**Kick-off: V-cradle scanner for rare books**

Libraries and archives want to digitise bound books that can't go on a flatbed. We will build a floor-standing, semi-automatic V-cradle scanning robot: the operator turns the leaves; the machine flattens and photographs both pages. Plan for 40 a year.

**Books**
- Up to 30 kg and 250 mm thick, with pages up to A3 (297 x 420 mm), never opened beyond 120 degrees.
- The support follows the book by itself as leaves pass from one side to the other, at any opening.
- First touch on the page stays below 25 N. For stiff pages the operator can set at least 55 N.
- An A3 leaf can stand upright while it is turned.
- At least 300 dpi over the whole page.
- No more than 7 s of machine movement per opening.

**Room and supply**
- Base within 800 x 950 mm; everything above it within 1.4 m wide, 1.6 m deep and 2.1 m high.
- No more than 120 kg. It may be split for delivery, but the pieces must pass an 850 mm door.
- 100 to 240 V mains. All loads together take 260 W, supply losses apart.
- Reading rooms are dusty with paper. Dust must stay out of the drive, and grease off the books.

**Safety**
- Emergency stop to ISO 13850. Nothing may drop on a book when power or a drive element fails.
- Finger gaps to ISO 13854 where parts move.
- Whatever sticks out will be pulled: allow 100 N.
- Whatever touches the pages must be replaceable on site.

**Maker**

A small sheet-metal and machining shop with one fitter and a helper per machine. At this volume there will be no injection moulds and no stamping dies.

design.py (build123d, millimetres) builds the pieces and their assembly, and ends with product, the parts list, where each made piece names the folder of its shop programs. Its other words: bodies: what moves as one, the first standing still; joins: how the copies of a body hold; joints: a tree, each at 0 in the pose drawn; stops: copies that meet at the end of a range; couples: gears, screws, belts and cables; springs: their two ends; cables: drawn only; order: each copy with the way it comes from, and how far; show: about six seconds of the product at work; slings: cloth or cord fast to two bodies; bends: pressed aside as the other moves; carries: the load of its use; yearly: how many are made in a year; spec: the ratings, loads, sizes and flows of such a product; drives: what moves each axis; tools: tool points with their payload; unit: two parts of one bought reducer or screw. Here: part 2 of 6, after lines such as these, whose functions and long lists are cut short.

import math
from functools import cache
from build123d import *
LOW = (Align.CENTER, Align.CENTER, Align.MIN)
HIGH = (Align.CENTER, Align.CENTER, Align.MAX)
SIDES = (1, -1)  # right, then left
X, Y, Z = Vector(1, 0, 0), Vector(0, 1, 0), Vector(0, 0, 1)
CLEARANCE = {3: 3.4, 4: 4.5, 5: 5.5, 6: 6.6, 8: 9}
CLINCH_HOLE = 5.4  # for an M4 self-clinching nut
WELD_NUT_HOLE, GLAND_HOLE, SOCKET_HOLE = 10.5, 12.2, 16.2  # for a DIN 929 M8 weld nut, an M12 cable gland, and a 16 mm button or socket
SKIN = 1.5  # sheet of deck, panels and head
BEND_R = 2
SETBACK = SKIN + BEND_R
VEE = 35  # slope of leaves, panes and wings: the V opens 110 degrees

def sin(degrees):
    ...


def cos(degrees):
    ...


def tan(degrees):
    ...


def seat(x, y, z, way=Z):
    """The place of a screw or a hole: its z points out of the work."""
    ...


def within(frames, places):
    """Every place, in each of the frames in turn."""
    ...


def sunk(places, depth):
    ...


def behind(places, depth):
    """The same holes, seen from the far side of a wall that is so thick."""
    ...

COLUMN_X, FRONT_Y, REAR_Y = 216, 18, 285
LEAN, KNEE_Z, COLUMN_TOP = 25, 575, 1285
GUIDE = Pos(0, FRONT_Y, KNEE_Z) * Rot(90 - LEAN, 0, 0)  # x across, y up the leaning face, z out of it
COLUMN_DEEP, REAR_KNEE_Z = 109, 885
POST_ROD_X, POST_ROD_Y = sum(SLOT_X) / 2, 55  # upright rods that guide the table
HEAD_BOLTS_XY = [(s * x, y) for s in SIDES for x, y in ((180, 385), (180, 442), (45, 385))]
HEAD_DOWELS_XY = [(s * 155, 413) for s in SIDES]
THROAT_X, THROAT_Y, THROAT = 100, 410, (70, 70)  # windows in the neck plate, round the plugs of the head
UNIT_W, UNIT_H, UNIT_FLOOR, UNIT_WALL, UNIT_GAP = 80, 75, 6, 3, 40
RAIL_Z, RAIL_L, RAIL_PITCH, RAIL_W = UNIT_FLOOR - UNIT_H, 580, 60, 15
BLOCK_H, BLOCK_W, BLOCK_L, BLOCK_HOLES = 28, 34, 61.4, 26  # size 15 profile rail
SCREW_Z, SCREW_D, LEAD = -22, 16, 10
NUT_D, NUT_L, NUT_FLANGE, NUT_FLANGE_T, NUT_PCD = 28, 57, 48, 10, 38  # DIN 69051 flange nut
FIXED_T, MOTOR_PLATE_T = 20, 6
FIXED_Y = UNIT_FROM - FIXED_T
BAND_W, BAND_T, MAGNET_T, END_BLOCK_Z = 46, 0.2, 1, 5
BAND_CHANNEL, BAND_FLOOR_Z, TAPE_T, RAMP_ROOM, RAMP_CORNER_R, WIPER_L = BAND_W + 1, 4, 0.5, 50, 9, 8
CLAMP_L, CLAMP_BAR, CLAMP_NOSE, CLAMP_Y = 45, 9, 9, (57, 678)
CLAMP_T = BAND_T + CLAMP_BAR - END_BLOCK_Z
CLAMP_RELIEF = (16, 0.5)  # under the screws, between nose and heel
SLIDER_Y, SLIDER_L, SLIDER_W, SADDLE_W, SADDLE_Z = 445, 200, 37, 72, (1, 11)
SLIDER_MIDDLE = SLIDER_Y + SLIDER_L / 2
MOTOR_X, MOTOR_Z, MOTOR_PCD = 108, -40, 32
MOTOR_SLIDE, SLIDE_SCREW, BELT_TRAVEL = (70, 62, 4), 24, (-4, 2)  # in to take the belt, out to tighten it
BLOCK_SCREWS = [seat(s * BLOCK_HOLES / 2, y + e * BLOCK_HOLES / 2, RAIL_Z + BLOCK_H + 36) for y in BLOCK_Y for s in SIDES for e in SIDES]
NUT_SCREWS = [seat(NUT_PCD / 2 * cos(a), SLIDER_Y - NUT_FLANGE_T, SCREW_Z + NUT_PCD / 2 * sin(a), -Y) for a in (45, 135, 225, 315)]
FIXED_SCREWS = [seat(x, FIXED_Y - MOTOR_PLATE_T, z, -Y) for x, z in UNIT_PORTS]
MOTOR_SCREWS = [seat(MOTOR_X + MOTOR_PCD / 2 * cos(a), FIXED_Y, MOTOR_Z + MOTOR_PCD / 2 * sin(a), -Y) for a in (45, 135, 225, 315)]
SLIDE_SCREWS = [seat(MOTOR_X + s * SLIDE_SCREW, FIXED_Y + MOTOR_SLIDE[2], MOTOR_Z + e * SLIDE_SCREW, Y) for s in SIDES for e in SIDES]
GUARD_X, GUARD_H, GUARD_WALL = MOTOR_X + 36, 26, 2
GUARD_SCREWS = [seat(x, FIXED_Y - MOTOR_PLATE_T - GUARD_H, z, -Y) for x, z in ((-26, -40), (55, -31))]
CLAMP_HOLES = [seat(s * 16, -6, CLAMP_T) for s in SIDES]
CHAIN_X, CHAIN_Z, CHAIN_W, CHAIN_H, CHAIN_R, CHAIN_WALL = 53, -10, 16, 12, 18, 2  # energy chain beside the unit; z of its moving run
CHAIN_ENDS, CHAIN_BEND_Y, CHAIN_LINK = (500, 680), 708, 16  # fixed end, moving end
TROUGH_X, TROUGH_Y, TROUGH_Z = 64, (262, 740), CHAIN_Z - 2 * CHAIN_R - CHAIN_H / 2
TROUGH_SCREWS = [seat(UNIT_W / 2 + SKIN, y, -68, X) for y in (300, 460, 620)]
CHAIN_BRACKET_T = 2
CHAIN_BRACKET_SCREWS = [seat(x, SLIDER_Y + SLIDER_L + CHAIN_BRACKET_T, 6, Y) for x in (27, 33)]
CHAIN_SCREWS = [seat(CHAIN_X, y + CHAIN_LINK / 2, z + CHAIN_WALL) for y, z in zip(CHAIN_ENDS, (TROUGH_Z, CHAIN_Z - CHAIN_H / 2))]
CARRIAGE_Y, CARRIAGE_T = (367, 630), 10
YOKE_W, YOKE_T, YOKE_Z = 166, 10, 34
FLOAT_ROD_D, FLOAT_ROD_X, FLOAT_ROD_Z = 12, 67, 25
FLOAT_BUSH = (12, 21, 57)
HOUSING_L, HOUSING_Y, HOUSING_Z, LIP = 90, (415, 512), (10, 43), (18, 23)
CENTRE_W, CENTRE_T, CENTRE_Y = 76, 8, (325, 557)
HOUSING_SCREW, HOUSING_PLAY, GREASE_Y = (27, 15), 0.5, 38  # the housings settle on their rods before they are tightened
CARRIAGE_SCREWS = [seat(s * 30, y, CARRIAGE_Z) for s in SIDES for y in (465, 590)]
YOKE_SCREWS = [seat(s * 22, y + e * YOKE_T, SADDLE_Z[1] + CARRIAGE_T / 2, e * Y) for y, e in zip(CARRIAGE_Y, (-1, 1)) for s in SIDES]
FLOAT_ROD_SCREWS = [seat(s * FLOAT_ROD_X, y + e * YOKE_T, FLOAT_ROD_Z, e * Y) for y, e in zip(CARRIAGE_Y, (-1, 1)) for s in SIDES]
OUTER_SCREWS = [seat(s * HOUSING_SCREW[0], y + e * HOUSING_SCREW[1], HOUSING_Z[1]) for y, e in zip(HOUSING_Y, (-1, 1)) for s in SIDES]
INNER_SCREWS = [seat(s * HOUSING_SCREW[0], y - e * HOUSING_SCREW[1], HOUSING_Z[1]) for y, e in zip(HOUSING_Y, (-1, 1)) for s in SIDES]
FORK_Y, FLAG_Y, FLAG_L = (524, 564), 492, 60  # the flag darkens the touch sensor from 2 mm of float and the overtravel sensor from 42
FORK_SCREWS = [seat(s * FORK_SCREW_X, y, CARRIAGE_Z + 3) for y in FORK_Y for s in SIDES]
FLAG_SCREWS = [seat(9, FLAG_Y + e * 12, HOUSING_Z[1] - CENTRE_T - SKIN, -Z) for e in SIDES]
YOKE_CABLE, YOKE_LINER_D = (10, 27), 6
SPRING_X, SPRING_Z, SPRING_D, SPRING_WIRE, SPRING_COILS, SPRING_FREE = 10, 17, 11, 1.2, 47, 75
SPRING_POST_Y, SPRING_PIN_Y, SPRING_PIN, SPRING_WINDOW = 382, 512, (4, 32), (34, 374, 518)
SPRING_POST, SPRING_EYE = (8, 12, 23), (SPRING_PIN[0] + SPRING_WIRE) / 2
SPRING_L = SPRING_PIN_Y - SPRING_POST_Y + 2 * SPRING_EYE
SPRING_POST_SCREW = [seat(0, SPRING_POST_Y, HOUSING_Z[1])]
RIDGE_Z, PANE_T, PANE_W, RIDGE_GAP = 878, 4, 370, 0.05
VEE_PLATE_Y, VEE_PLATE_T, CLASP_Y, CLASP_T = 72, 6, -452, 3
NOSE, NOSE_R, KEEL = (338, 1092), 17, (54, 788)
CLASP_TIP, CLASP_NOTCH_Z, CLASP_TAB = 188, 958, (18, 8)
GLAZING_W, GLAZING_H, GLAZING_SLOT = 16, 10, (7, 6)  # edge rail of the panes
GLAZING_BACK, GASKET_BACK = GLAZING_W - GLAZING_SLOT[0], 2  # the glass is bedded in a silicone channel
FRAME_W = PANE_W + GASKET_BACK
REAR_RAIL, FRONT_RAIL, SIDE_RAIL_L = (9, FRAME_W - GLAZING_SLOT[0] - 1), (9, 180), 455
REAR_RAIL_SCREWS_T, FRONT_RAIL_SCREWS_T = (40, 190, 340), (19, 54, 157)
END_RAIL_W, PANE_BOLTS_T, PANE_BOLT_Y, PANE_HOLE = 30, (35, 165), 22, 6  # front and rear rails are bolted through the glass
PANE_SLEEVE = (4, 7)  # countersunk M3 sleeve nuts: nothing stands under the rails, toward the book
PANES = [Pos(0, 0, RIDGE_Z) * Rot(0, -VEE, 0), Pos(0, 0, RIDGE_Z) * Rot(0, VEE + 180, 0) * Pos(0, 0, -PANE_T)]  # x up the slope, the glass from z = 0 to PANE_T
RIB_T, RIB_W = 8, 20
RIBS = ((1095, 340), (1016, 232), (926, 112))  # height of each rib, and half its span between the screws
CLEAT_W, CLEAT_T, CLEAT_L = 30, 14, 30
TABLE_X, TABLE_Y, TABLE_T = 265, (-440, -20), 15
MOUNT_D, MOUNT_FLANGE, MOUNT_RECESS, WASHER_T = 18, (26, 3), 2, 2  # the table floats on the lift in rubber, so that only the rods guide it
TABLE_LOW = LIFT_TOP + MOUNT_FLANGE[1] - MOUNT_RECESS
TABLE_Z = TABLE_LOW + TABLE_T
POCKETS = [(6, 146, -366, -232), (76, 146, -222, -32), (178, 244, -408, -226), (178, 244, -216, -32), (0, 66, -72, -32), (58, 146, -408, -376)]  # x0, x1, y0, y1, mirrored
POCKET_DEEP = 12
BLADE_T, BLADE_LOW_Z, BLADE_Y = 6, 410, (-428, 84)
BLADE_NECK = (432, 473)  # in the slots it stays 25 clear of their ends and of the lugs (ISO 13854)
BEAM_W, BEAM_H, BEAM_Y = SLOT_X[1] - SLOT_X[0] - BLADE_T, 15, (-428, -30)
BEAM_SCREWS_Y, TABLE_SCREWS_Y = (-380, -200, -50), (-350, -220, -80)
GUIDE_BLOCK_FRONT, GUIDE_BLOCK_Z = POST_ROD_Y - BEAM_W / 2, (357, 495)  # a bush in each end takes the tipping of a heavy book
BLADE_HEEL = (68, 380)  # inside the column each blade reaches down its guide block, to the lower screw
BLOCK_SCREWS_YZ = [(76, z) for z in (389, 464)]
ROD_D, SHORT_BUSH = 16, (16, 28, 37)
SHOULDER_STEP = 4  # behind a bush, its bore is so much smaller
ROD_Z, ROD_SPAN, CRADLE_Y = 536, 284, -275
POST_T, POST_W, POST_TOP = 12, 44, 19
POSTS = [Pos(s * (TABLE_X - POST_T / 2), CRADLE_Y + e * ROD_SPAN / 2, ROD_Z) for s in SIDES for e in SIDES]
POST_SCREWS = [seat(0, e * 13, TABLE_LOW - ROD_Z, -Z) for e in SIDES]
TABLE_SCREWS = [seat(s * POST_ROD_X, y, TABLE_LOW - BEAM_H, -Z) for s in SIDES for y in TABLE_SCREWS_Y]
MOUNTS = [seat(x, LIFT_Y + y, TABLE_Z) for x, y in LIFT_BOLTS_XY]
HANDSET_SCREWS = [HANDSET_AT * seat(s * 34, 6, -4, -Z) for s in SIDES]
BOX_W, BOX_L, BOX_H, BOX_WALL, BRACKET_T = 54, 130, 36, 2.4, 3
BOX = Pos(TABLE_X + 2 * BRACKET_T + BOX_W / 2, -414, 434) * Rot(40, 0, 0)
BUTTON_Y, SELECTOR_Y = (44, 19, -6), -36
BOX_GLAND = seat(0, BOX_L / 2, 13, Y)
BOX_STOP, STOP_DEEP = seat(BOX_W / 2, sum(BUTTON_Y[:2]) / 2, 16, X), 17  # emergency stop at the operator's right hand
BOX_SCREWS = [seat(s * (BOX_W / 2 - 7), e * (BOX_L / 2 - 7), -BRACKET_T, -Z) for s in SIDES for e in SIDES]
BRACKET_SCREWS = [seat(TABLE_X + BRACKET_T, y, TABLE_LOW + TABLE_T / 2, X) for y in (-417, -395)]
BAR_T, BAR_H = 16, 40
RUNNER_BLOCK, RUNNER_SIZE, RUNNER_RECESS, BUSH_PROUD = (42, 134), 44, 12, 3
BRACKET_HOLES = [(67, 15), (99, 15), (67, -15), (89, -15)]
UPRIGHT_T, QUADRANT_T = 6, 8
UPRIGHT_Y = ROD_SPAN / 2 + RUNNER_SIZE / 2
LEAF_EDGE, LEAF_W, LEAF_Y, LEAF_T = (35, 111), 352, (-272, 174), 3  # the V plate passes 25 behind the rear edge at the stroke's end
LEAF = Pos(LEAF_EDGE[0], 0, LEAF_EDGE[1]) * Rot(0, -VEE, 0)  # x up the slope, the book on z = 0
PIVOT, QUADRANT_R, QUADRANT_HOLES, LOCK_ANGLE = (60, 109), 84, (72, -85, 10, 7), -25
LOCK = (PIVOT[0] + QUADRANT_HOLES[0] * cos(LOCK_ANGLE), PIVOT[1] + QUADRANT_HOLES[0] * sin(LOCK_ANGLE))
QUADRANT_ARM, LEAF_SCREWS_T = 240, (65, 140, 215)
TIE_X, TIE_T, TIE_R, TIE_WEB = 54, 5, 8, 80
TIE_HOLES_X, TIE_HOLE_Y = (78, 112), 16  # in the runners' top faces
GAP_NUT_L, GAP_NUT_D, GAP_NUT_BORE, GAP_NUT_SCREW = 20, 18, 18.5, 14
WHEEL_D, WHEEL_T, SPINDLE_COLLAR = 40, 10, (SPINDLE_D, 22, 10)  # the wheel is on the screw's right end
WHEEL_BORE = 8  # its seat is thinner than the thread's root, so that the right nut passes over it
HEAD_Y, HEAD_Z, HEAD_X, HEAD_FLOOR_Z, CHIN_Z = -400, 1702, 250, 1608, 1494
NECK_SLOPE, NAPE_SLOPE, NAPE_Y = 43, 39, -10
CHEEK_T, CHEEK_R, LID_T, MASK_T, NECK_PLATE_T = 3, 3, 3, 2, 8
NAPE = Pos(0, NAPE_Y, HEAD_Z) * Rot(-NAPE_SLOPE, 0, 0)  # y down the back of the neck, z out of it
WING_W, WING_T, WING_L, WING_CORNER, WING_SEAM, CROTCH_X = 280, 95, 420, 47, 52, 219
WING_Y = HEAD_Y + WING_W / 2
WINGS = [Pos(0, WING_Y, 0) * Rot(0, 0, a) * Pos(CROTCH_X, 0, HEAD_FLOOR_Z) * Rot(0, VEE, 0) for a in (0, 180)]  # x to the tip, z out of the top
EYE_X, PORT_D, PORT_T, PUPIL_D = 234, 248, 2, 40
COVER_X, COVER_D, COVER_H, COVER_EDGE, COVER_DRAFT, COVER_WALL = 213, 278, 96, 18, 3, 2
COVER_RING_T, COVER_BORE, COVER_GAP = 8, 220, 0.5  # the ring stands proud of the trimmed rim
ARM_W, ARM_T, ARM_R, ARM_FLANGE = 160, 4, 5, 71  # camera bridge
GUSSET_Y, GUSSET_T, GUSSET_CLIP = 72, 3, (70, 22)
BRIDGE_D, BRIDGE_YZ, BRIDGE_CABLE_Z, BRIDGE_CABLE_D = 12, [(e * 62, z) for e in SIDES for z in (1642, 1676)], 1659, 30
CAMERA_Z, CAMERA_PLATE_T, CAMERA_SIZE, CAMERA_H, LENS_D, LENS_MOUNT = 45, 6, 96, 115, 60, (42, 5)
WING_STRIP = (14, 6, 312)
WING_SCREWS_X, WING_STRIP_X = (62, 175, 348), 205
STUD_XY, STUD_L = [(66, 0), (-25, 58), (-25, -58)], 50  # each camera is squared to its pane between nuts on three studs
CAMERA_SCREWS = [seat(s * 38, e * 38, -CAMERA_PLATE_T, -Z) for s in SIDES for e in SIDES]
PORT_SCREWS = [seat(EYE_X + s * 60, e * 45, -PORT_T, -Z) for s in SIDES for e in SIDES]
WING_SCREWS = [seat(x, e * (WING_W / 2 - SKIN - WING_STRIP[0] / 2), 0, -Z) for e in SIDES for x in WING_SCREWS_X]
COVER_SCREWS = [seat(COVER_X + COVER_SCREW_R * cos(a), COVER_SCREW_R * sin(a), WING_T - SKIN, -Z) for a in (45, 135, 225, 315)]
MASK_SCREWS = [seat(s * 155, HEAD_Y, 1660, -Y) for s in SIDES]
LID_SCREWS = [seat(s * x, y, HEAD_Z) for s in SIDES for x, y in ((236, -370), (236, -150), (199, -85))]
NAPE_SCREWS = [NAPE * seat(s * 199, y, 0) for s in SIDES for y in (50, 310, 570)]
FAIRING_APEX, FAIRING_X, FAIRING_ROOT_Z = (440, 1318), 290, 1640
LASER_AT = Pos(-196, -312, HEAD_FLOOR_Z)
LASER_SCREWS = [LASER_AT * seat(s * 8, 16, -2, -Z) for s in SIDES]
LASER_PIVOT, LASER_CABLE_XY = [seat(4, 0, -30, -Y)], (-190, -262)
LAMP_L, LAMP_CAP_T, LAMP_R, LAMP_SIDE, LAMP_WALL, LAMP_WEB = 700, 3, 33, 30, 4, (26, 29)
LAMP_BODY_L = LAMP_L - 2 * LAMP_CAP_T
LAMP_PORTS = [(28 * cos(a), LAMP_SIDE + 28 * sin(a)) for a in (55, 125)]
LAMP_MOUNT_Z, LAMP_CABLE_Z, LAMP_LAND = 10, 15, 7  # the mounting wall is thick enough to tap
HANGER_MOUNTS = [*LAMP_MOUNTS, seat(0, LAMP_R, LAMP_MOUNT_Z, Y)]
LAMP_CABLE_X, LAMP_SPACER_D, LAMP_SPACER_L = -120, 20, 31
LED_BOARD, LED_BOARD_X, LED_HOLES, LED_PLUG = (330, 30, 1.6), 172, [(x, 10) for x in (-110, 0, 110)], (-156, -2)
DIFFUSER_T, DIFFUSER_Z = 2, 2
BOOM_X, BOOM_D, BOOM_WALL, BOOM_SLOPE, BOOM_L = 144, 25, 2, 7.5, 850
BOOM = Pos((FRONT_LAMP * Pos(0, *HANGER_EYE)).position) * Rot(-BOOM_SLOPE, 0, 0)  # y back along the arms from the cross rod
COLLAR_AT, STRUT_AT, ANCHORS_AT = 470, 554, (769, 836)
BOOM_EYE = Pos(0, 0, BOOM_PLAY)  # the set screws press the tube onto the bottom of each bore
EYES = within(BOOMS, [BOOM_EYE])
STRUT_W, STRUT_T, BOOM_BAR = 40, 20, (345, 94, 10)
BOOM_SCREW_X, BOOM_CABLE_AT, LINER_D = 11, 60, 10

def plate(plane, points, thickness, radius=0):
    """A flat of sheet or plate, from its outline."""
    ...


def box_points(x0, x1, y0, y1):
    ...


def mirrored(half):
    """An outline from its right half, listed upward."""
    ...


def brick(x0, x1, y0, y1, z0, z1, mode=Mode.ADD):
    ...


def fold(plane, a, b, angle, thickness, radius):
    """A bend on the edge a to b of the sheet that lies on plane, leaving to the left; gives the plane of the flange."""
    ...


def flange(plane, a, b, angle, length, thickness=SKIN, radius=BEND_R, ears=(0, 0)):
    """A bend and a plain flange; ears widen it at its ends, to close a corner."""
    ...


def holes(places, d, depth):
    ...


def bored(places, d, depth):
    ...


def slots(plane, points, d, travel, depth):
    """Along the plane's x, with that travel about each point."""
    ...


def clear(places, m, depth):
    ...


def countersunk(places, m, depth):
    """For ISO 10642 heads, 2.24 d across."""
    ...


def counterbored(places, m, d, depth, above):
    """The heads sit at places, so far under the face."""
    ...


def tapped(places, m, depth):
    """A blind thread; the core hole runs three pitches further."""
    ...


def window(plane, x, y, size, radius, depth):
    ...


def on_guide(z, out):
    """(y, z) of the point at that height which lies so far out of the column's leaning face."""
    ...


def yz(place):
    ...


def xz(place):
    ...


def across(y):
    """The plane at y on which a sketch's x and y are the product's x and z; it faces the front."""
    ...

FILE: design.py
def make_motor_plate():
    face = across(FIXED_Y)
    with BuildPart() as bracket:
        plate(face, box_points(-UNIT_W / 2, GUARD_X, -UNIT_H, -1), MOTOR_PLATE_T, 3)
        holes([seat(0, FIXED_Y, SCREW_Z, Y)], 23, MOTOR_PLATE_T)
        clear(FIXED_SCREWS, 5, MOTOR_PLATE_T)
        slots(face, [(MOTOR_X + sum(BELT_TRAVEL) / 2, MOTOR_Z)], MOTOR_PCD + 9, BELT_TRAVEL[1] - BELT_TRAVEL[0], MOTOR_PLATE_T)  # the motor's screws move in it
        holes(sunk(GUARD_SCREWS, GUARD_H) + sunk(SLIDE_SCREWS, MOTOR_SLIDE[2]), 4, MOTOR_PLATE_T)
    return bracket.part


def make_motor_slide():
    """It shifts the motor to tighten the belt."""
    w, h, t = MOTOR_SLIDE
    face = across(FIXED_Y + t)
    with BuildPart() as slide:
        plate(face, box_points(MOTOR_X - w / 2, MOTOR_X + w / 2, MOTOR_Z - h / 2, MOTOR_Z + h / 2), t, 4)
        holes([seat(MOTOR_X, FIXED_Y, MOTOR_Z, -Y)], 25.2, t)
        clear(MOTOR_SCREWS, 4, t)
        slots(face, [(x - sum(BELT_TRAVEL) / 2, z) for x, z in map(xz, SLIDE_SCREWS)], CLEARANCE[4], BELT_TRAVEL[1] - BELT_TRAVEL[0], t)
    return slide.part


def make_belt_guard():
    rim = across(FIXED_Y - MOTOR_PLATE_T)
    with BuildPart() as guard:
        plate(rim, box_points(-UNIT_W / 2, GUARD_X, -UNIT_H, -1), GUARD_H, 3)
        window(rim, (GUARD_X - UNIT_W / 2) / 2, -(UNIT_H + 1) / 2, (GUARD_X + UNIT_W / 2 - 2 * GUARD_WALL, UNIT_H - 1 - 2 * GUARD_WALL), 1, GUARD_H - GUARD_WALL)
        with Locations(*GUARD_SCREWS):
            Cylinder(5, GUARD_H, align=HIGH)
        clear(GUARD_SCREWS, 4, GUARD_H)
    return guard.part


def make_slider():
    low, end = RAIL_Z + BLOCK_H, seat(0, SLIDER_Y, SCREW_Z, -Y)
    with BuildPart() as slider:
        brick(-SLIDER_W / 2, SLIDER_W / 2, SLIDER_Y, SLIDER_Y + SLIDER_L, low, SADDLE_Z[0])
        brick(-SADDLE_W / 2, SADDLE_W / 2, SLIDER_Y, SLIDER_Y + SLIDER_L, *SADDLE_Z)
        brick(-BAND_CHANNEL / 2, BAND_CHANNEL / 2, SLIDER_Y, SLIDER_Y + SLIDER_L, BAND_FLOOR_Z, SADDLE_Z[1], Mode.SUBTRACT)  # the band passes here
        for e in SIDES:  # and comes down onto the profile here
            window(Plane.XY.offset(-MAGNET_T), 0, SLIDER_MIDDLE + e * SLIDER_L / 2, (BAND_CHANNEL, 2 * RAMP_ROOM), RAMP_CORNER_R, BAND_FLOOR_Z + MAGNET_T)
        holes([end], NUT_D, NUT_L - NUT_FLANGE_T + 1)
        holes([end], 18, SLIDER_L)
        tapped(sunk(NUT_SCREWS, NUT_FLANGE_T), 5, 12)
        counterbored(BLOCK_SCREWS, 4, 8, 36, BAND_FLOOR_Z - low - 36)
        tapped(sunk(CHAIN_BRACKET_SCREWS, CHAIN_BRACKET_T), 3, 8)
        holes(sunk(CARRIAGE_SCREWS, CARRIAGE_T), 5, SADDLE_Z[1] - SADDLE_Z[0])
    return slider.part


def make_band_clamp():
    """A strap: its heel stands on the end block, and its screws draw its nose down on the band."""
    wall = CLAMP_NOSE - CLAMP_L / 2
    with BuildPart() as clamp:
        brick(-UNIT_W / 2, UNIT_W / 2, -CLAMP_L / 2, CLAMP_L / 2, 0, CLAMP_T)
        brick(-UNIT_W / 2, UNIT_W / 2, -CLAMP_L / 2, wall, CLAMP_T - CLAMP_BAR, 0)
        brick(-UNIT_W / 2, UNIT_W / 2, wall, wall + CLAMP_RELIEF[0], 0, CLAMP_RELIEF[1], Mode.SUBTRACT)
        countersunk(CLAMP_HOLES, 4, CLAMP_T)
        holes([seat(s * 14, (CLAMP_NOSE - CLAMP_L) / 2, CLAMP_T) for s in SIDES], 3.2, CLAMP_BAR)
    return clamp.part


def make_chain_trough():
    floor, (low, high) = Plane.XY.offset(TROUGH_Z - SKIN), TROUGH_Y
    inner, outer = UNIT_W / 2 + SETBACK, TROUGH_X - SETBACK
    with BuildPart() as trough:
        plate(floor, box_points(inner, outer, low, high), SKIN)
        flange(floor, (outer, high), (outer, low), 90, -TROUGH_Z - BEND_R - 0.5)
        flange(floor, (inner, low), (inner, high), -90, UNIT_H + TROUGH_Z - SETBACK - 1)
        clear(TROUGH_SCREWS, 4, SKIN)
        clear(sunk(CHAIN_SCREWS[:1], CHAIN_WALL), 3, SKIN)
    return trough.part


def make_chain_bracket():
    t, face = CHAIN_BRACKET_T, across(SLIDER_Y + SLIDER_L + CHAIN_BRACKET_T)
    left, right, knee = CHAIN_X - CHAIN_W / 2, CHAIN_X + CHAIN_W / 2, CHAIN_Z - CHAIN_H / 2 + BEND_R
    with BuildPart() as bracket:
        plate(face, [(left, knee), (right, knee), (right, SADDLE_Z[1]), (BAND_CHANNEL / 2, SADDLE_Z[1]), (BAND_CHANNEL / 2, SADDLE_Z[0]), (left, SADDLE_Z[0])], t)
        flange(face, (right, knee), (left, knee), -90, CHAIN_ENDS[1] + CHAIN_LINK - SLIDER_Y - SLIDER_L - t - BEND_R, t)
        clear(CHAIN_BRACKET_SCREWS, 3, t)
        clear(sunk(CHAIN_SCREWS[1:], CHAIN_WALL), 3, t)
    return bracket.part


# ================================================================ carriage and floating mount
def make_carriage_plate():
    w, low, high = SPRING_WINDOW
    with BuildPart() as carriage:
        plate(Plane.XY.offset(SADDLE_Z[1]), box_points(-SADDLE_W / 2, SADDLE_W / 2, *CARRIAGE_Y), CARRIAGE_T)
        window(Plane.XY.offset(SADDLE_Z[1]), 0, (low + high) / 2, (w, high - low), 4, CARRIAGE_T)  # the springs lie in it
        holes([seat(s * SADDLE_W / 2, SPRING_PIN_Y, SPRING_Z, s * X) for s in SIDES], SPRING_PIN[0] - 0.02, (SADDLE_W - w) / 2)  # a pin for each spring
        countersunk(CARRIAGE_SCREWS, 5, CARRIAGE_T)
        tapped(sunk(YOKE_SCREWS, YOKE_T), 5, 12)
        holes(sunk(FORK_SCREWS, 3), 3, CARRIAGE_T)
    return carriage.part


def make_yoke():
    """A cross plate of the carriage; its outer face lies on y = 0 and looks along +y."""
    with BuildPart() as yoke:
        plate(across(0), box_points(-YOKE_W / 2, YOKE_W / 2, SADDLE_Z[1], YOKE_Z), YOKE_T, 2)
        clear([seat(screw.position.X, 0, screw.position.Z, Y) for screw in YOKE_SCREWS[:2] + FLOAT_ROD_SCREWS[:2]], 5, YOKE_T)
        holes([seat(YOKE_CABLE[0], 0, YOKE_CABLE[1], Y)], YOKE_LINER_D, YOKE_T)
    return yoke.part


def make_float_housing():
    step, wall, mouth = HOUSING_Z[1] - CENTRE_T, CENTRE_W / 2 + HOUSING_PLAY, [seat(FLOAT_ROD_X, HOUSING_L / 2, FLOAT_ROD_Z, Y)]
    with BuildPart() as housing:
        brick(wall, YOKE_W / 2, -HOUSING_L / 2, HOUSING_L / 2, *HOUSING_Z)
        brick(LIP[0], wall, -HOUSING_L / 2, HOUSING_L / 2, LIP[1], step)
        bored(mouth, FLOAT_BUSH[1], (HOUSING_L + FLOAT_BUSH[2]) / 2)
        holes(mouth, FLOAT_BUSH[1] - SHOULDER_STEP, HOUSING_L)
        holes([seat(HOUSING_SCREW[0], e * HOUSING_SCREW[1], step) for e in SIDES], 5, step - LIP[1])
        holes([seat(YOKE_W / 2, e * GREASE_Y, FLOAT_ROD_Z, X) for e in SIDES], 4, YOKE_W / 2 - FLOAT_ROD_X)  # grease ports
    return housing.part


def make_relief_spring():
    """An extension spring, with a pin in each hook."""
    with BuildPart() as spring:
        Cylinder(SPRING_D / 2, SPRING_L, align=LOW)
        holes([seat(0, 0, SPRING_L)], SPRING_D - 2 * SPRING_WIRE, SPRING_L)
        holes([seat(0, SPRING_D / 2, z, Y) for z in (SPRING_EYE, SPRING_L - SPRING_EYE)], SPRING_PIN[0], SPRING_D)
    return spring.part


def make_spring_post():
    """It hangs from the centre plate between both springs."""
    (w, length, height), top = SPRING_POST, HOUSING_Z[1] - CENTRE_T
    with BuildPart() as post:
        brick(-w / 2, w / 2, -length / 2, length / 2, top - height, top)
        tapped([seat(0, 0, top)], 4, 10)
        holes([seat(w / 2, 0, SPRING_Z, X)], SPRING_PIN[0] - 0.02, w)
    return post.part


def rib_plane(z):
    """Where the underside of the rib at that height meets the centre plate; y runs back, z up."""
    return Pos(0, *on_guide(z - RIB_T / 2, HOUSING_Z[1]))


CLEATS = [rib_plane(z) * Rot(90 - LEAN, 0, 0) for z, _ in RIBS]  # y up the guide, z out of the centre plate
CLEAT_SCREW = [seat(0, -23, CLEAT_T)]
RIB_SCREW = [seat(0, -8, RIB_T)]


def make_centre_plate():
    with BuildPart() as centre:
        plate(Plane.XY.offset(HOUSING_Z[1] - CENTRE_T), box_points(-CENTRE_W / 2, CENTRE_W / 2, *CENTRE_Y), CENTRE_T, 1)
        holes(OUTER_SCREWS + INNER_SCREWS, 5 + 2 * HOUSING_PLAY, CENTRE_T)
        countersunk(SPRING_POST_SCREW, 4, CENTRE_T)
        holes(within([GUIDE.inverse() * cleat for cleat in CLEATS], sunk(CLEAT_SCREW, CLEAT_T)), 5, CENTRE_T)
        holes(sunk(FLAG_SCREWS, SKIN), 3, CENTRE_T)
    return centre.part


def make_flag():
    foot = Plane.XY.offset(HOUSING_Z[1] - CENTRE_T - SKIN)
    with BuildPart() as flag:
        plate(foot, box_points(SETBACK - SKIN / 2, 15, FLAG_Y - FLAG_L / 2, FLAG_Y + FLAG_L / 2), SKIN)
        flange(foot, (SETBACK - SKIN / 2, FLAG_Y - FLAG_L / 2), (SETBACK - SKIN / 2, FLAG_Y + FLAG_L / 2), -90, 6.5)
        clear(FLAG_SCREWS, 3, SKIN)
    return flag.part


def make_cleat():
    rise = CLEAT_T * tan(LEAN)
    with BuildPart() as cleat:
        plate(Plane.YZ.offset(-CLEAT_W / 2), [(0, 0), (-rise, CLEAT_T), (-CLEAT_L, CLEAT_T), (-CLEAT_L, 0)], CLEAT_W)
        clear(CLEAT_SCREW, 5, CLEAT_T)
        tapped(within([Rot(LEAN - 90, 0, 0)], [seat(0, -8, 0)]), 4, 8)
    return cleat.part


# ================================================================ platen
def rib(z, span):
    """A bow from the centre plate to both arms of the V plate."""
    reach = rib_plane(z).position.Y - VEE_PLATE_Y - VEE_PLATE_T
    with BuildPart() as bow:
        with BuildSketch() as outline:
            Polygon(*mirrored([(span + RIB_W / 2, -reach), (span + RIB_W / 2, 14 - reach), (0.72 * span + 6, -0.2 * reach), (CENTRE_W / 2, 0)]), align=None)
            Polygon(*mirrored([(span - RIB_W / 2, -reach), (span - RIB_W / 2, 8 - reach), (0.72 * span - 2, -0.2 * reach - RIB_W + 2), (CENTRE_W / 2, -RIB_W - 2)]), align=None, mode=Mode.SUBTRACT)
            fillet([v for v in outline.vertices() if abs(abs(v.X) - 0.72 * span) < 7], reach)
        extrude(amount=RIB_T)
        clear(RIB_SCREW, 4, RIB_T)
        tapped([seat(s * span, -reach, RIB_T / 2, -Y) for s in SIDES], 4, 9)
    return bow.part


def make_upper_rib():
    return rib(*RIBS[0])


def make_middle_rib():
    return rib(*RIBS[1])


def make_lower_rib():
    return rib(*RIBS[2])


SIDE_RAIL_T = FRAME_W + GLAZING_BACK / 2
RIB_END_SCREWS = [seat(s * span, VEE_PLATE_Y, z, -Y) for z, span in RIBS for s in SIDES]
REAR_RAIL_SCREWS = within(PANES, [seat(t, VEE_PLATE_Y + VEE_PLATE_T, PANE_T / 2, Y) for t in REAR_RAIL_SCREWS_T])
SIDE_RAIL_SCREWS = within(PANES, [seat(SIDE_RAIL_T, VEE_PLATE_Y + VEE_PLATE_T, PANE_T / 2, Y)])
CLASP_SCREWS = within(PANES, [seat(t, CLASP_Y - CLASP_T, PANE_T / 2, -Y) for t in FRONT_RAIL_SCREWS_T])


def make_vee_plate():
    edge = PANE_T + 4  # its upper edges stand so far over the panes' undersides
    with BuildPart() as vee:
        with BuildSketch(across(VEE_PLATE_Y + VEE_PLATE_T)) as outline:
            Polygon(*mirrored([KEEL, (NOSE[0] + NOSE_R + 9, NOSE[1] + 2), xz(PANES[0] * Pos(FRAME_W + 22, 0, edge)), (0, RIDGE_Z + edge / cos(VEE))]), align=None)
            fillet([v for v in outline.vertices() if abs(v.X) > KEEL[0] + 1], 10)
        extrude(amount=VEE_PLATE_T, dir=-Y)
        clear(RIB_END_SCREWS + SIDE_RAIL_SCREWS, 4, VEE_PLATE_T)
        clear(REAR_RAIL_SCREWS, 3, VEE_PLATE_T)
    return vee.part


def make_clasp():
    """The chevron that holds the panes' front edges together."""
    tab = CLASP_TAB[0] / 2
    with BuildPart() as clasp:
        plate(across(CLASP_Y), mirrored([(tab, RIDGE_Z - CLASP_TAB[1]), (tab, RIDGE_Z), xz(PANES[0] * Pos(CLASP_TIP, 0, -5)), xz(PANES[0] * Pos(CLASP_TIP, 0, 7)), (0, CLASP_NOTCH_Z)]), CLASP_T, 2)
        clear(CLASP_SCREWS, 3, CLASP_T)
    return clasp.part


def glazing_section(width=GLAZING_W):
    """Its back lies on x = 0, the slot opens toward -x; the pane lies from y = 0 to PANE_T."""
    half, slot = GLAZING_H / 2, GLAZING_SLOT[1] / 2
    points = [(0, -half), (0, half), (-width, half), (-width, slot), (-GLAZING_BACK, slot), (-GLAZING_BACK, -slot), (-width, -slot), (-width, -half)]
    return [(x, y + PANE_T / 2) for x, y in points]


RAIL_BOLTS = [seat(t, -PANE_BOLT_Y, (GLAZING_H + PANE_T) / 2) for t in PANE_BOLTS_T]


def edge_rail(start, end, screws):
    with BuildPart() as rail:
        plate(Plane.YZ.offset(start), glazing_section(END_RAIL_W), end - start)
        clear(RAIL_BOLTS, PANE_SLEEVE[0], GLAZING_H)
        countersunk(RAIL_BOLTS + behind(RAIL_BOLTS, GLAZING_H), 3, GLAZING_H)
        tapped([seat(t, 0, PANE_T / 2, Y) for t in screws], 3, 6)
    return rail.part


def make_rear_rail():
    return edge_rail(*REAR_RAIL, REAR_RAIL_SCREWS_T)


def make_front_rail():
    return edge_rail(*FRONT_RAIL, FRONT_RAIL_SCREWS_T)


def make_side_rail():
    with BuildPart() as rail:
        plate(Plane.YZ, glazing_section(), SIDE_RAIL_L)
        tapped([seat(0, -GLAZING_BACK / 2, PANE_T / 2, -X)], 4, 12)
    return rail.part


# ================================================================ table
def make_table():
    with BuildPart() as table:
        plate(Plane.XY.offset(TABLE_LOW), box_points(-TABLE_X, TABLE_X, *TABLE_Y), TABLE_T)
        for x0, x1, y0, y1 in POCKETS:
            for x, w in ([(s * (x0 + x1) / 2, x1 - x0) for s in SIDES] if x0 else [(0, 2 * x1)]):
                window(Plane.XY.offset(TABLE_LOW), x, (y0 + y1) / 2, (w, y1 - y0), 10, POCKET_DEEP)
        tapped(sunk(TABLE_SCREWS, BEAM_H), 5, 9)
        holes(MOUNTS, MOUNT_D, TABLE_T)
        holes(behind(MOUNTS, TABLE_T), MOUNT_FLANGE[0] + 2, MOUNT_RECESS)
        clear(within(POSTS, POST_SCREWS), 5, TABLE_T)
        tapped(sunk(HANDSET_SCREWS, 4), 4, 8)
        tapped(sunk(BRACKET_SCREWS, BRACKET_T), 4, 9)
    return table.part


def make_beam():
    with BuildPart() as beam:
        brick(-BEAM_W / 2, BEAM_W / 2, *BEAM_Y, TABLE_LOW - BEAM_H, TABLE_LOW)
        holes([seat(0, y, TABLE_LOW) for y in TABLE_SCREWS_Y], 6.2, BEAM_H)  # wide, so that the arm settles on its rod before it is tightened
        for s in SIDES:
            tapped([seat(s * BEAM_W / 2, y, TABLE_LOW - BEAM_H / 2, s * X) for y in BEAM_SCREWS_Y], 5, 12)
    return beam.part


def blade():
    front, rear = BLADE_Y
    with BuildPart() as arm:
        plate(Plane.YZ.offset(-BLADE_T / 2), [(front, TABLE_LOW - BEAM_H), (-250, TABLE_LOW - BEAM_H), (-40, BLADE_LOW_Z), (-10, BLADE_NECK[0]),
                                              (GUIDE_BLOCK_FRONT, BLADE_NECK[0]), BLADE_HEEL, (rear, BLADE_HEEL[1]),
                                              (rear, BLADE_NECK[1]), (TABLE_Y[1] + 2, BLADE_NECK[1]), (TABLE_Y[1] + 2, TABLE_LOW), (front, TABLE_LOW)], BLADE_T)
        clear([seat(BLADE_T / 2, y, TABLE_LOW - BEAM_H / 2, X) for y in BEAM_SCREWS_Y], 5, BLADE_T)
    return arm.part


def make_inner_blade():
    with BuildPart() as arm:
        add(blade())
        clear([seat(BLADE_T / 2, y, z, X) for y, z in BLOCK_SCREWS_YZ], 6, BLADE_T)
    return arm.part


def make_outer_blade():
    with BuildPart() as arm:
        add(blade())
        holes([seat(BLADE_T / 2, y, z, X) for y, z in BLOCK_SCREWS_YZ], 6, BLADE_T)
    return arm.part


def make_guide_block():
    """One bore runs right through, so that its two bushes are in line."""
    low, high = GUIDE_BLOCK_Z
    with BuildPart() as block:
        brick(-BEAM_W / 2, BEAM_W / 2, GUIDE_BLOCK_FRONT, BLADE_Y[1], low, high)
        bored([seat(0, POST_ROD_Y, low, -Z), seat(0, POST_ROD_Y, high)], SHORT_BUSH[1], high - low)
        clear([seat(BEAM_W / 2, y, z, X) for y, z in BLOCK_SCREWS_YZ], 6, BEAM_W)
    return block.part


def make_rod_post():
    w = POST_W / 2
    with BuildPart() as post:
        plate(Plane.YZ.offset(-POST_T / 2), mirrored([(w, TABLE_Z - ROD_Z), (w, POST_TOP - 5), (w - 5, POST_TOP)]), POST_T)
        bored([seat(s * POST_T / 2, 0, 0, s * X) for s in SIDES], ROD_D + 0.02, POST_T)
        holes([seat(0, 0, POST_TOP)], 5, POST_TOP)
        tapped(sunk(POST_SCREWS, TABLE_T), 5, 12)
    return post.part


def make_box_bracket():
    floor, left = Plane.XY.offset(-BRACKET_T), -BOX_W / 2
    with BuildPart() as bracket:
        plate(floor, box_points(left, BOX_W / 2, -BOX_L / 2, BOX_L / 2), BRACKET_T)
        flange(floor, (left, -BOX_L / 2), (left, BOX_L / 2), 90, BOX_H - BRACKET_T, BRACKET_T, BRACKET_T)
        clear(BOX_SCREWS, 3, BRACKET_T)
        clear(within([BOX.inverse()], BRACKET_SCREWS), 4, BRACKET_T)
    return bracket.part


def make_control_box():
    with BuildPart() as box:
        with BuildSketch():
            RectangleRounded(BOX_W, BOX_L, 4)
        extrude(amount=BOX_H)
        chamfer(box.edges().group_by(Axis.Z)[-1], 1)
        window(Plane.XY, 0, 0, (BOX_W - 2 * BOX_WALL, BOX_L - 2 * BOX_WALL), 2, BOX_H - BOX_WALL)
        for s in SIDES:
            for e in SIDES:
                brick(s * (BOX_W / 2 - 11), s * (BOX_W / 2 - 2), e * (BOX_L / 2 - 11), e * (BOX_L / 2 - 2), 0, BOX_H - 1)
        holes(sunk(BOX_SCREWS, BRACKET_T), 2.3, 12)
        holes([*(seat(0, y, BOX_H) for y in BUTTON_Y), BOX_STOP], SOCKET_HOLE, BOX_WALL)
        holes([seat(0, SELECTOR_Y, BOX_H)], 10.2, BOX_WALL)
        holes([BOX_GLAND], GLAND_HOLE, BOX_WALL)
    return box.part


# ================================================================ cradle
def make_centre_bar():
    end = ROD_SPAN / 2 + BAR_H / 2
    with BuildPart() as bar:
        plate(Plane.YZ.offset(-BAR_T / 2), box_points(-end, end, -BAR_H / 2, BAR_H / 2), BAR_T)
        for e in SIDES:
            window(Plane.YZ.offset(-BAR_T / 2), e * 70, 0, (96, 24), 7, BAR_T)  # lightens it
        holes([seat(BAR_T / 2, e * ROD_SPAN / 2, 0, X) for e in SIDES], SHORT_BUSH[1], BAR_T)
        holes([seat(BAR_T / 2, 0, 0, X)], 16, BAR_T)
    return bar.part


def make_runner():
    w, mouth = RUNNER_SIZE / 2, [seat(RUNNER_BLOCK[1], 0, 0, X)]
    with BuildPart() as runner:
        brick(*RUNNER_BLOCK, -w, w, -w, w)
        bored(mouth, SHORT_BUSH[1], 2 * SHORT_BUSH[2] - BUSH_PROUD)  # its shoulder takes the knock of the end stop
        holes(mouth, SHORT_BUSH[1] - SHOULDER_STEP, RUNNER_BLOCK[1] - RUNNER_BLOCK[0])
        holes([seat(RUNNER_BLOCK[0], 0, 0, -X)], 30, RUNNER_RECESS)  # room for the centre bar's bush
        for e in SIDES:
            tapped([seat(x, e * w, z, e * Y) for x, z in BRACKET_HOLES], 5, 8)
            tapped([seat(x, e * TIE_HOLE_Y, w) for x in TIE_HOLES_X], 5, 8)
    return runner.part


TIE_Y, TIE_Z = ROD_SPAN / 2 - TIE_HOLE_Y, RUNNER_SIZE / 2
TIE_SCREWS = [seat(x, e * TIE_Y, TIE_Z + TIE_T) for e in SIDES for x in TIE_HOLES_X]
GAP_NUT_SCREWS = [seat(TIE_X + TIE_T + 5, e * GAP_NUT_SCREW, 0, X) for e in SIDES]


def make_tie():
    """It lies flat on both runners and is tightened on the rods, so that they alone set the bushes' pitch."""
    top, heel, web = Plane.XY.offset(TIE_Z), TIE_X + TIE_T + TIE_R, TIE_WEB / 2
    back, toe, end = heel + 24, TIE_HOLES_X[1] + 10, TIE_Y + 10
    half = [(heel, end), (toe, end), (toe, TIE_Y - 10), (back, TIE_Y - 40)]
    with BuildPart() as tie:
        plate(top, [*half, *[(x, -y) for x, y in reversed(half)]], TIE_T)
        flange(top, (heel, -web), (heel, web), -90, RUNNER_SIZE - TIE_R, TIE_T, TIE_R)
        holes([seat(TIE_X, 0, 0, -X)], GAP_NUT_BORE, TIE_T)
        holes(sunk(GAP_NUT_SCREWS, 5), 4, TIE_T)
        holes(TIE_SCREWS, 6.2, TIE_T)
    return tie.part


def make_thumb_wheel():
    with BuildPart() as wheel:
        Cylinder(WHEEL_D / 2, WHEEL_T, align=LOW)  # knurled rim
        chamfer(wheel.edges(), 1)
        holes([seat(0, 0, WHEEL_T)], WHEEL_BORE, WHEEL_T)
        holes([seat(WHEEL_D / 2, 0, WHEEL_T / 2, X)], 5, WHEEL_D / 2)
    return wheel.part


def under_leaf(t, gap=0):
    return xz(LEAF * Pos(t, 0, -LEAF_T - gap))


def make_upright():
    with BuildPart() as upright:
        plate(across(UPRIGHT_T / 2), [(LEAF_EDGE[0], -22), (100, -22), (112, -2), (128, 55), (146, 122), under_leaf(150, 4), under_leaf(12, 4), (LEAF_EDGE[0], 95)], UPRIGHT_T, 4)
        clear([seat(x, UPRIGHT_T / 2, z, Y) for x, z in BRACKET_HOLES], 5, UPRIGHT_T)
        holes([seat(x, UPRIGHT_T / 2, z, Y) for x, z in (PIVOT, LOCK)], 6, UPRIGHT_T)
    return upright.part


def make_quadrant():
    r, first, step, count = QUADRANT_HOLES
    row = [(PIVOT[0] + r * cos(first + k * step), PIVOT[1] + r * sin(first + k * step)) for k in range(count)]
    with BuildPart() as quadrant:
        with BuildSketch(across(QUADRANT_T / 2)):
            with Locations(PIVOT):
                Circle(QUADRANT_R)
            Polygon(under_leaf(10), (PIVOT[0] - 14, 0), (300, 0), under_leaf(QUADRANT_ARM), align=None, mode=Mode.INTERSECT)
            Polygon(under_leaf(60), under_leaf(100, 34), under_leaf(QUADRANT_ARM, 15), under_leaf(QUADRANT_ARM), align=None)
        extrude(amount=QUADRANT_T, dir=-Y)
        clear([seat(x, QUADRANT_T / 2, z, Y) for x, z in (PIVOT, *row)], 6, QUADRANT_T)  # the further holes set the leaf steeper, for a narrower glass
        tapped([LEAF * seat(t, 0, -LEAF_T) for t in LEAF_SCREWS_T], 3, 8)
    return quadrant.part


LEAF_SCREWS = [seat(t, e * (UPRIGHT_Y - QUADRANT_T / 2), 0) for e in SIDES for t in LEAF_SCREWS_T]

def make_leaf_right():
    with BuildPart() as leaf:
        with BuildSketch(Plane.XY.offset(-LEAF_T)) as outline:
            Polygon(*box_points(0, LEAF_W, *LEAF_Y), align=None)
            fillet(outline.vertices().group_by(Axis.X)[-1], 18)
            fillet(outline.vertices().group_by(Axis.X)[0], 3)
        extrude(amount=LEAF_T)
        countersunk(LEAF_SCREWS, 3, LEAF_T)
    return leaf.part


def make_leaf_left():
    with BuildPart() as leaf:
        add(mirror(make_leaf_right(), Plane.XZ, mode=Mode.PRIVATE))
    return leaf.part


# ================================================================ head
THROAT_FRONT, NECK_REAR = on_guide(COLUMN_TOP, 0)[0], on_guide(COLUMN_TOP, -COLUMN_DEEP)[0]
THROAT_TOP = THROAT_FRONT - (HEAD_FLOOR_Z - COLUMN_TOP) / tan(NECK_SLOPE)  # y at which the neck meets the head's floor
CHEEK_X, MASK_Y = COLUMN_X - CHEEK_T, HEAD_Y + MASK_T
NAPE_L = (NECK_REAR - NAPE_Y) / cos(NAPE_SLOPE)


def make_cheek_right():
    wall, top, inset = Plane.YZ.offset(CHEEK_X), HEAD_Z - LID_T - CHEEK_T - CHEEK_R, SKIN + CHEEK_T + CHEEK_R
    nape = lambda y: yz(NAPE * Pos(0, y, -inset))
    crown = (HEAD_Z - top - inset * cos(NAPE_SLOPE)) / sin(NAPE_SLOPE)
    with BuildPart() as cheek:
        plate(wall, [(THROAT_FRONT, COLUMN_TOP), (NECK_REAR, COLUMN_TOP), nape(NAPE_L + inset * tan(NAPE_SLOPE)), nape(crown), (MASK_Y, top), (MASK_Y, HEAD_FLOOR_Z), (THROAT_TOP, HEAD_FLOOR_Z)], CHEEK_T)
        flange(wall, (HEAD_Y + 9, top), (HEAD_Y + WING_W - 9, top), 90, HEAD_X - 2 - COLUMN_X - CHEEK_R, CHEEK_T, CHEEK_R)
        flange(wall, (HEAD_Y + WING_W + 12, top), (NAPE_Y - 14, top), -90, 20, CHEEK_T, CHEEK_R)
        flange(wall, nape(16), nape(NAPE_L - 12), -90, 20, CHEEK_T, CHEEK_R)
        holes(sunk(LID_SCREWS[:3], LID_T) + sunk(NAPE_SCREWS[:3], SKIN), CLINCH_HOLE, CHEEK_T)
        clear([seat(COLUMN_X, WING_Y + y, z, X) for y, z in BRIDGE_YZ], 6, CHEEK_T)
        holes([seat(COLUMN_X, WING_Y, BRIDGE_CABLE_Z, X)], BRIDGE_CABLE_D, CHEEK_T)
    return cheek.part


def make_cheek_left():
    with BuildPart() as cheek:
        add(mirror(make_cheek_right(), Plane.YZ, mode=Mode.PRIVATE))
    return cheek.part


def make_throat():
    """The underside of neck and head, with the flange that takes the mask."""
    floor, knee = Plane.XY.offset(HEAD_FLOOR_Z), BEND_R * tan(NECK_SLOPE / 2)
    front, rear = MASK_Y + SETBACK, THROAT_TOP - knee
    with BuildPart() as throat:
        plate(floor, box_points(-CHEEK_X, CHEEK_X, front, rear), SKIN)
        flange(floor, (CHEEK_X, front), (-CHEEK_X, front), 90, 75)
        flange(floor, (-CHEEK_X, rear), (CHEEK_X, rear), -NECK_SLOPE, (HEAD_FLOOR_Z - COLUMN_TOP - 0.5) / sin(NECK_SLOPE) - knee)
        holes(sunk(MASK_SCREWS, MASK_T) + sunk(LASER_SCREWS, 2), CLINCH_HOLE, SKIN)
        holes([seat(*LASER_CABLE_XY, HEAD_FLOOR_Z, -Z)], 8, SKIN)
    return throat.part


def make_neck_plate():
    with BuildPart() as base:
        plate(Plane.XY, box_points(-CHEEK_X, CHEEK_X, THROAT_FRONT + 1, NECK_REAR), NECK_PLATE_T)
        for s in SIDES:
            window(Plane.XY, s * THROAT_X, THROAT_Y, THROAT, 10, NECK_PLATE_T)
        clear([seat(x, y, NECK_PLATE_T) for x, y in HEAD_BOLTS_XY], 8, NECK_PLATE_T)
        bored([seat(*HEAD_DOWELS_XY[0], 0, -Z)], 6.05, NECK_PLATE_T)
        slots(Plane.XY, HEAD_DOWELS_XY[1:], 6.2, 3, NECK_PLATE_T)  # the second dowel only clocks the head
    return base.part


def make_nape_cover():
    turn = 90 - NAPE_SLOPE
    end = NAPE_L + SKIN * (1 + sin(NAPE_SLOPE)) / cos(NAPE_SLOPE) - SETBACK * tan(turn / 2)
    with BuildPart() as cover:
        plate(Plane.XY.offset(-SKIN), box_points(-COLUMN_X, COLUMN_X, 2, end), SKIN)
        flange(Plane.XY.offset(-SKIN), (-COLUMN_X, end), (COLUMN_X, end), -turn, 24)
        clear(within([NAPE.inverse()], NAPE_SCREWS), 4, SKIN)
    return cover.part


def boom_foot(at, z):
    """How far the strut at that place on the arm reaches below the middle of its bore, to stand at that height."""
    return ((BOOM * BOOM_EYE * Pos(0, at, 0)).position.Z - z) / cos(BOOM_SLOPE)


def boom_screws(at, z):
    """Upright screws into the foot of that strut, in the frame of an arm's bores."""
    return [Pos(0, at, -boom_foot(at, z)) * Rot(BOOM_SLOPE, 0, 0) * seat(s * BOOM_SCREW_X, 0, 0, -Z) for s in SIDES]


STRUT_SCREWS = within(EYES, sunk(boom_screws(STRUT_AT, HEAD_Z), -LID_T))
ANCHOR_SCREWS = within(EYES, [screw for at in ANCHORS_AT for screw in sunk(boom_screws(at, HEAD_Z + BOOM_BAR[2]), -LID_T - BOOM_BAR[2])])
BOOM_BAR_AT = Pos(0, sum(screw.position.Y for screw in ANCHOR_SCREWS) / len(ANCHOR_SCREWS), HEAD_Z)
BOOM_HOLE_AT = ANCHORS_AT[0] - 45  # the lamp's cable enters the left arm here
LID_CABLE = seat(-BOOM_X, (BOOM * Pos(0, BOOM_HOLE_AT, 0)).position.Y, HEAD_Z)


def make_lid():
    rear = HEAD_Y + WING_W
    with BuildPart() as lid:
        plate(Plane.XY.offset(HEAD_Z - LID_T), mirrored([(HEAD_X, MASK_Y), (HEAD_X, rear), (COLUMN_X, rear), (COLUMN_X, NAPE_Y)]), LID_T)
        clear(LID_SCREWS, 4, LID_T)
        clear(STRUT_SCREWS + ANCHOR_SCREWS, 5, LID_T)
        holes([LID_CABLE], LINER_D, LID_T)
    return lid.part


def make_mask():
    shoulder = xz(WINGS[0] * Pos(WING_SEAM, 0, WING_T))
    with BuildPart() as mask:
        plate(across(MASK_Y), mirrored([(14, CHIN_Z + 4), (CROTCH_X, HEAD_FLOOR_Z), shoulder, (HEAD_X, HEAD_Z)]), MASK_T)
        clear(MASK_SCREWS, 4, MASK_T)
    return mask.part


def fairing_corners():
    """Apex on the neck, then the corners round the wing's rear wall: root below, tip below, tip above, root above."""
    x, y = COLUMN_X + 0.9, HEAD_Y + WING_W + SKIN
    tips = [(WINGS[0] * Pos(FAIRING_X, y - WING_Y, h)).position for h in (SKIN, WING_T - SKIN)]
    return Vector(x, *FAIRING_APEX), Vector(x, y, FAIRING_ROOT_Z), *tips, Vector(COLUMN_X + 0.1, y, HEAD_Z - 8)


def fairing_plane(k, side=1):
    """The outer face of panel k; on the left, where the panel is turned over, its inner face."""
    apex, *corners = [Vector(side * p.X, p.Y, p.Z) for p in fairing_corners()]
    a, b = corners[k] - apex, corners[k + 1] - apex
    return Plane(apex, x_dir=a, z_dir=a.cross(b)).offset(0 if side < 0 else -SKIN)


def fairing(k):
    apex, *corners = fairing_corners()
    points = [fairing_plane(k).to_local_coords(p) for p in (apex, corners[k], corners[k + 1])]
    with BuildPart() as panel:
        plate(Plane.XY, [(p.X, p.Y) for p in points], SKIN, 0.6)
    return panel.part


def make_lower_fairing():
    return fairing(0)


def make_outer_fairing():
    return fairing(1)


def make_upper_fairing():
    return fairing(2)


def make_bridge_rod():
    with BuildPart() as rod:
        Cylinder(BRIDGE_D / 2, 2 * CHEEK_X)
        for e in SIDES:
            tapped([seat(0, 0, e * CHEEK_X, e * Z)], 6, 15)
    return rod.part


BRIDGE_SCREWS = [WINGS[0].inverse() * seat(COLUMN_X + ARM_T, WING_Y + y, z, X) for y, z in BRIDGE_YZ]
BRIDGE_CABLE = WINGS[0].inverse() * seat(COLUMN_X + ARM_T, WING_Y, BRIDGE_CABLE_Z, X)
ARM_ROOT = (COLUMN_X + ARM_T + ARM_R - CROTCH_X - (SKIN + ARM_T + ARM_R) * sin(VEE)) / cos(VEE)  # where the arm's bend begins
STUDS = [Pos(EYE_X + x, y, SKIN) for x, y in STUD_XY]


def make_camera_arm():
    floor = Plane.XY.offset(SKIN)
    with BuildPart() as arm:
        plate(floor, box_points(ARM_ROOT, EYE_X + 85, -ARM_W / 2, ARM_W / 2), ARM_T)
        flange(floor, (ARM_ROOT, -ARM_W / 2), (ARM_ROOT, ARM_W / 2), 90 - VEE, ARM_FLANGE, ARM_T, ARM_R)
        window(floor, 87, 0, (130, 104), 15, ARM_T)
        holes([seat(EYE_X, 0, SKIN + ARM_T)], LENS_D + 4, ARM_T)
        holes(sunk(STUDS, -ARM_T), 5, ARM_T)
        holes(sunk(PORT_SCREWS, PORT_T + SKIN), CLINCH_HOLE, ARM_T)
        clear(BRIDGE_SCREWS, 6, ARM_T)
        holes([BRIDGE_CABLE], BRIDGE_CABLE_D, ARM_T)
    return arm.part


def make_gusset():
    """Two of these make a channel of each camera arm, so that the wing doesn't sag."""
    floor, tip = SKIN + ARM_T, EYE_X + 70
    on_flange = lambda t: (ARM_ROOT - ARM_R * cos(VEE) - t * sin(VEE), floor + ARM_R * (1 - sin(VEE)) + t * cos(VEE))
    with BuildPart() as gusset:
        plate(across(GUSSET_T / 2), [(ARM_ROOT + 3, floor), (tip, floor), (tip, floor + 8), on_flange(ARM_FLANGE - 2), on_flange(3)], GUSSET_T)
        clear([seat(GUSSET_CLIP[0], GUSSET_T / 2, GUSSET_CLIP[1], Y)], 4, GUSSET_T)
    return gusset.part


def make_camera_plate():
    with BuildPart() as adjuster:
        plate(Plane.XY.offset(-CAMERA_PLATE_T), box_points(-52, 76, -68, 68), CAMERA_PLATE_T, 20)
        holes([seat(0, 0, 0)], LENS_D + 2, CAMERA_PLATE_T)
        clear(CAMERA_SCREWS, 4, CAMERA_PLATE_T)
        clear([seat(x, y, 0) for x, y in STUD_XY], 5, CAMERA_PLATE_T)
    return adjuster.part


def wing_outline(inset):
    """The corners of a wing's tip, from the front wall round to the rear wall."""
    w, tip, cut = WING_W / 2 - inset, WING_L - inset, WING_CORNER - inset * (1 - tan(22.5))
    return [(tip - cut, -w), (tip, cut - w), (tip, w - cut), (tip - cut, w)]


def make_wing_shell():
    top, drop, w = Plane.XY.offset(WING_T - SKIN), WING_T - SETBACK, WING_W / 2 - SETBACK
    tip, relief = wing_outline(SETBACK), 2
    ear = relief + BEND_R * tan(22.5) - 0.1
    root, seam = (HEAD_X + 1.5 - CROTCH_X - WING_T * sin(VEE)) / cos(VEE), WING_SEAM + 0.6
    with BuildPart() as shell:
        plate(top, [(root, -w), *tip, (root, w)], SKIN)
        for a, b in zip(map(Vector, tip), map(Vector, tip[1:])):
            short = (b - a).normalized() * relief
            flange(top, tuple(b - short), tuple(a + short), -90, drop, ears=(ear, ear))
        end, rake = tip[0][0] - relief, WING_SEAM * drop / WING_T
        length = end - seam
        rear = fold(top, (seam, w), (end, w), -90, SKIN, BEND_R)
        plate(rear, [(0, 0), (length, 0), (length, SKIN), (length + ear, SKIN), (length + ear, drop), (-rake, drop)], SKIN)
        front = fold(top, (end, -w), (seam, -w), -90, SKIN, BEND_R)
        plate(front, [(0, 0), (length, 0), (length + rake, drop), (-ear, drop), (-ear, SKIN), (0, SKIN)], SKIN)
        holes([seat(COVER_X, 0, WING_T)], COVER_BORE, SKIN)
        clear(COVER_SCREWS, 4, SKIN)
    return shell.part


def make_wing_strip():
    w, t, length = WING_STRIP
    with BuildPart() as strip:
        Box(length, w, t, align=LOW)
        holes([seat(x - WING_STRIP_X, 0, t) for x in WING_SCREWS_X], 3, t)
    return strip.part


def make_wing_floor():
    w = WING_W / 2 - SKIN - 0.6
    with BuildPart() as floor:
        plate(Plane.XY, [(-2, -w), *wing_outline(SKIN + 0.6), (-2, w)], SKIN)
        holes([seat(EYE_X, 0, SKIN)], LENS_D + 4, SKIN)
        clear(WING_SCREWS, 3, SKIN)
        clear(sunk(PORT_SCREWS, PORT_T), 4, SKIN)
    return floor.part


def make_port_disc():
    with BuildPart() as disc:
        with Locations((EYE_X, 0, 0)):
            Cylinder(PORT_D / 2, PORT_T, align=HIGH)
        holes([seat(EYE_X, 0, 0)], PUPIL_D, PORT_T)
        clear(PORT_SCREWS, 4, PORT_T)
    return disc.part


def cover_body(inset):
    """The camera cover, or with an inset the room in it."""
    r, h = COVER_D / 2 - inset, COVER_H - inset
    top = r - h * tan(COVER_DRAFT)
    with BuildPart() as body:
        with BuildSketch(Plane.XZ) as section:
            Polygon((0, 0), (r, 0), (top, h), (0, h), align=None)
            chamfer(section.vertices().group_by(Axis.Y)[-1].sort_by(Axis.X)[-1], COVER_EDGE - inset * (1 - tan(22.5)))
            fillet([v for v in section.vertices() if v.X > 1 and v.Y > 1], 6 - inset)
        revolve(axis=Axis.Z)
    return body.part


def make_camera_cover():
    with BuildPart() as cover:
        add(cover_body(0))
        add(cover_body(COVER_WALL), mode=Mode.SUBTRACT)
    return cover.part


def make_cover_ring():
    with BuildPart() as ring:
        Cylinder(COVER_D / 2 - COVER_WALL - (COVER_RING_T - COVER_GAP) * tan(COVER_DRAFT) - 0.05, COVER_RING_T, align=LOW)
        holes([seat(0, 0, COVER_RING_T)], COVER_BORE, COVER_RING_T)
        holes(within([Pos(-COVER_X, 0, -WING_T)], sunk(COVER_SCREWS, SKIN)), 4, COVER_RING_T)
    return ring.part


def make_laser_bracket():
    foot = Plane.XY.offset(-2)
    with BuildPart() as bracket:
        plate(foot, box_points(-15, 15, 4, 24), 2)
        leg = fold(foot, (15, 4), (-15, 4), -90, 2, BEND_R)
        with BuildSketch(leg):
            Rectangle(30, 26, align=(Align.MIN, Align.MIN))
            with Locations((15, 26)):
                Circle(15)
        extrude(amount=2)
        clear(within([LASER_AT.inverse()], LASER_SCREWS), 4, 2)
        clear(LASER_PIVOT, 3, 2)
    return bracket.part


# ================================================================ lamps
def lamp_outline():
    with BuildSketch() as outline:
        with Locations((0, LAMP_SIDE)):
            Circle(LAMP_R)
        split(bisect_by=Plane.XZ.offset(-LAMP_SIDE), keep=Keep.BOTTOM)
        Rectangle(2 * LAMP_R, LAMP_SIDE, align=(Align.CENTER, Align.MIN))
    return outline.sketch


def lamp_section():
    inner = LAMP_R - LAMP_WALL
    with BuildSketch() as hollow:
        with Locations((0, LAMP_SIDE)):
            Circle(LAMP_R - 2)
        Polygon(*box_points(-LAMP_R, LAMP_R, LAMP_WEB[1], 2 * LAMP_R), align=None, mode=Mode.INTERSECT)
        with Locations(*LAMP_PORTS):
            Circle(4, mode=Mode.SUBTRACT)
    with BuildSketch() as section:
        add(lamp_outline())
        add(hollow.sketch, mode=Mode.SUBTRACT)
        Polygon(*box_points(-inner, LAMP_R - LAMP_LAND, 0, LAMP_WEB[0]), align=None, mode=Mode.SUBTRACT)
        Polygon(*box_points(-inner, inner, 0, DIFFUSER_Z), align=None, mode=Mode.SUBTRACT)
        Polygon(*box_points(-inner - 2, inner + 2, DIFFUSER_Z, DIFFUSER_Z + DIFFUSER_T + 0.3), align=None, mode=Mode.SUBTRACT)
    return section.sketch


LED_BOARDS = [Pos(s * LED_BOARD_X, 0, LAMP_WEB[0]) * Rot(0, 180, 90 + s * 90) for s in SIDES]
LED_SCREWS = within(LED_BOARDS, [seat(x, y, LED_BOARD[2]) for x, y in LED_HOLES])
CAP_SCREWS = [seat(s * LAMP_L / 2, y, z, s * X) for s in SIDES for y, z in LAMP_PORTS]


def make_lamp_profile():
    with BuildPart() as profile:
        with BuildSketch(Plane.YZ):
            add(lamp_section())
        extrude(amount=LAMP_BODY_L / 2, both=True)
        tapped(sunk(CAP_SCREWS, LAMP_CAP_T), 3, 9)
        holes(HANGER_MOUNTS, 5, LAMP_LAND)
        holes([seat(LAMP_CABLE_X, LAMP_R, LAMP_CABLE_Z, Y)], LINER_D, LAMP_LAND)
        holes(sunk(LED_SCREWS, LED_BOARD[2]), 3, LAMP_WEB[1] - LAMP_WEB[0])
    return profile.part
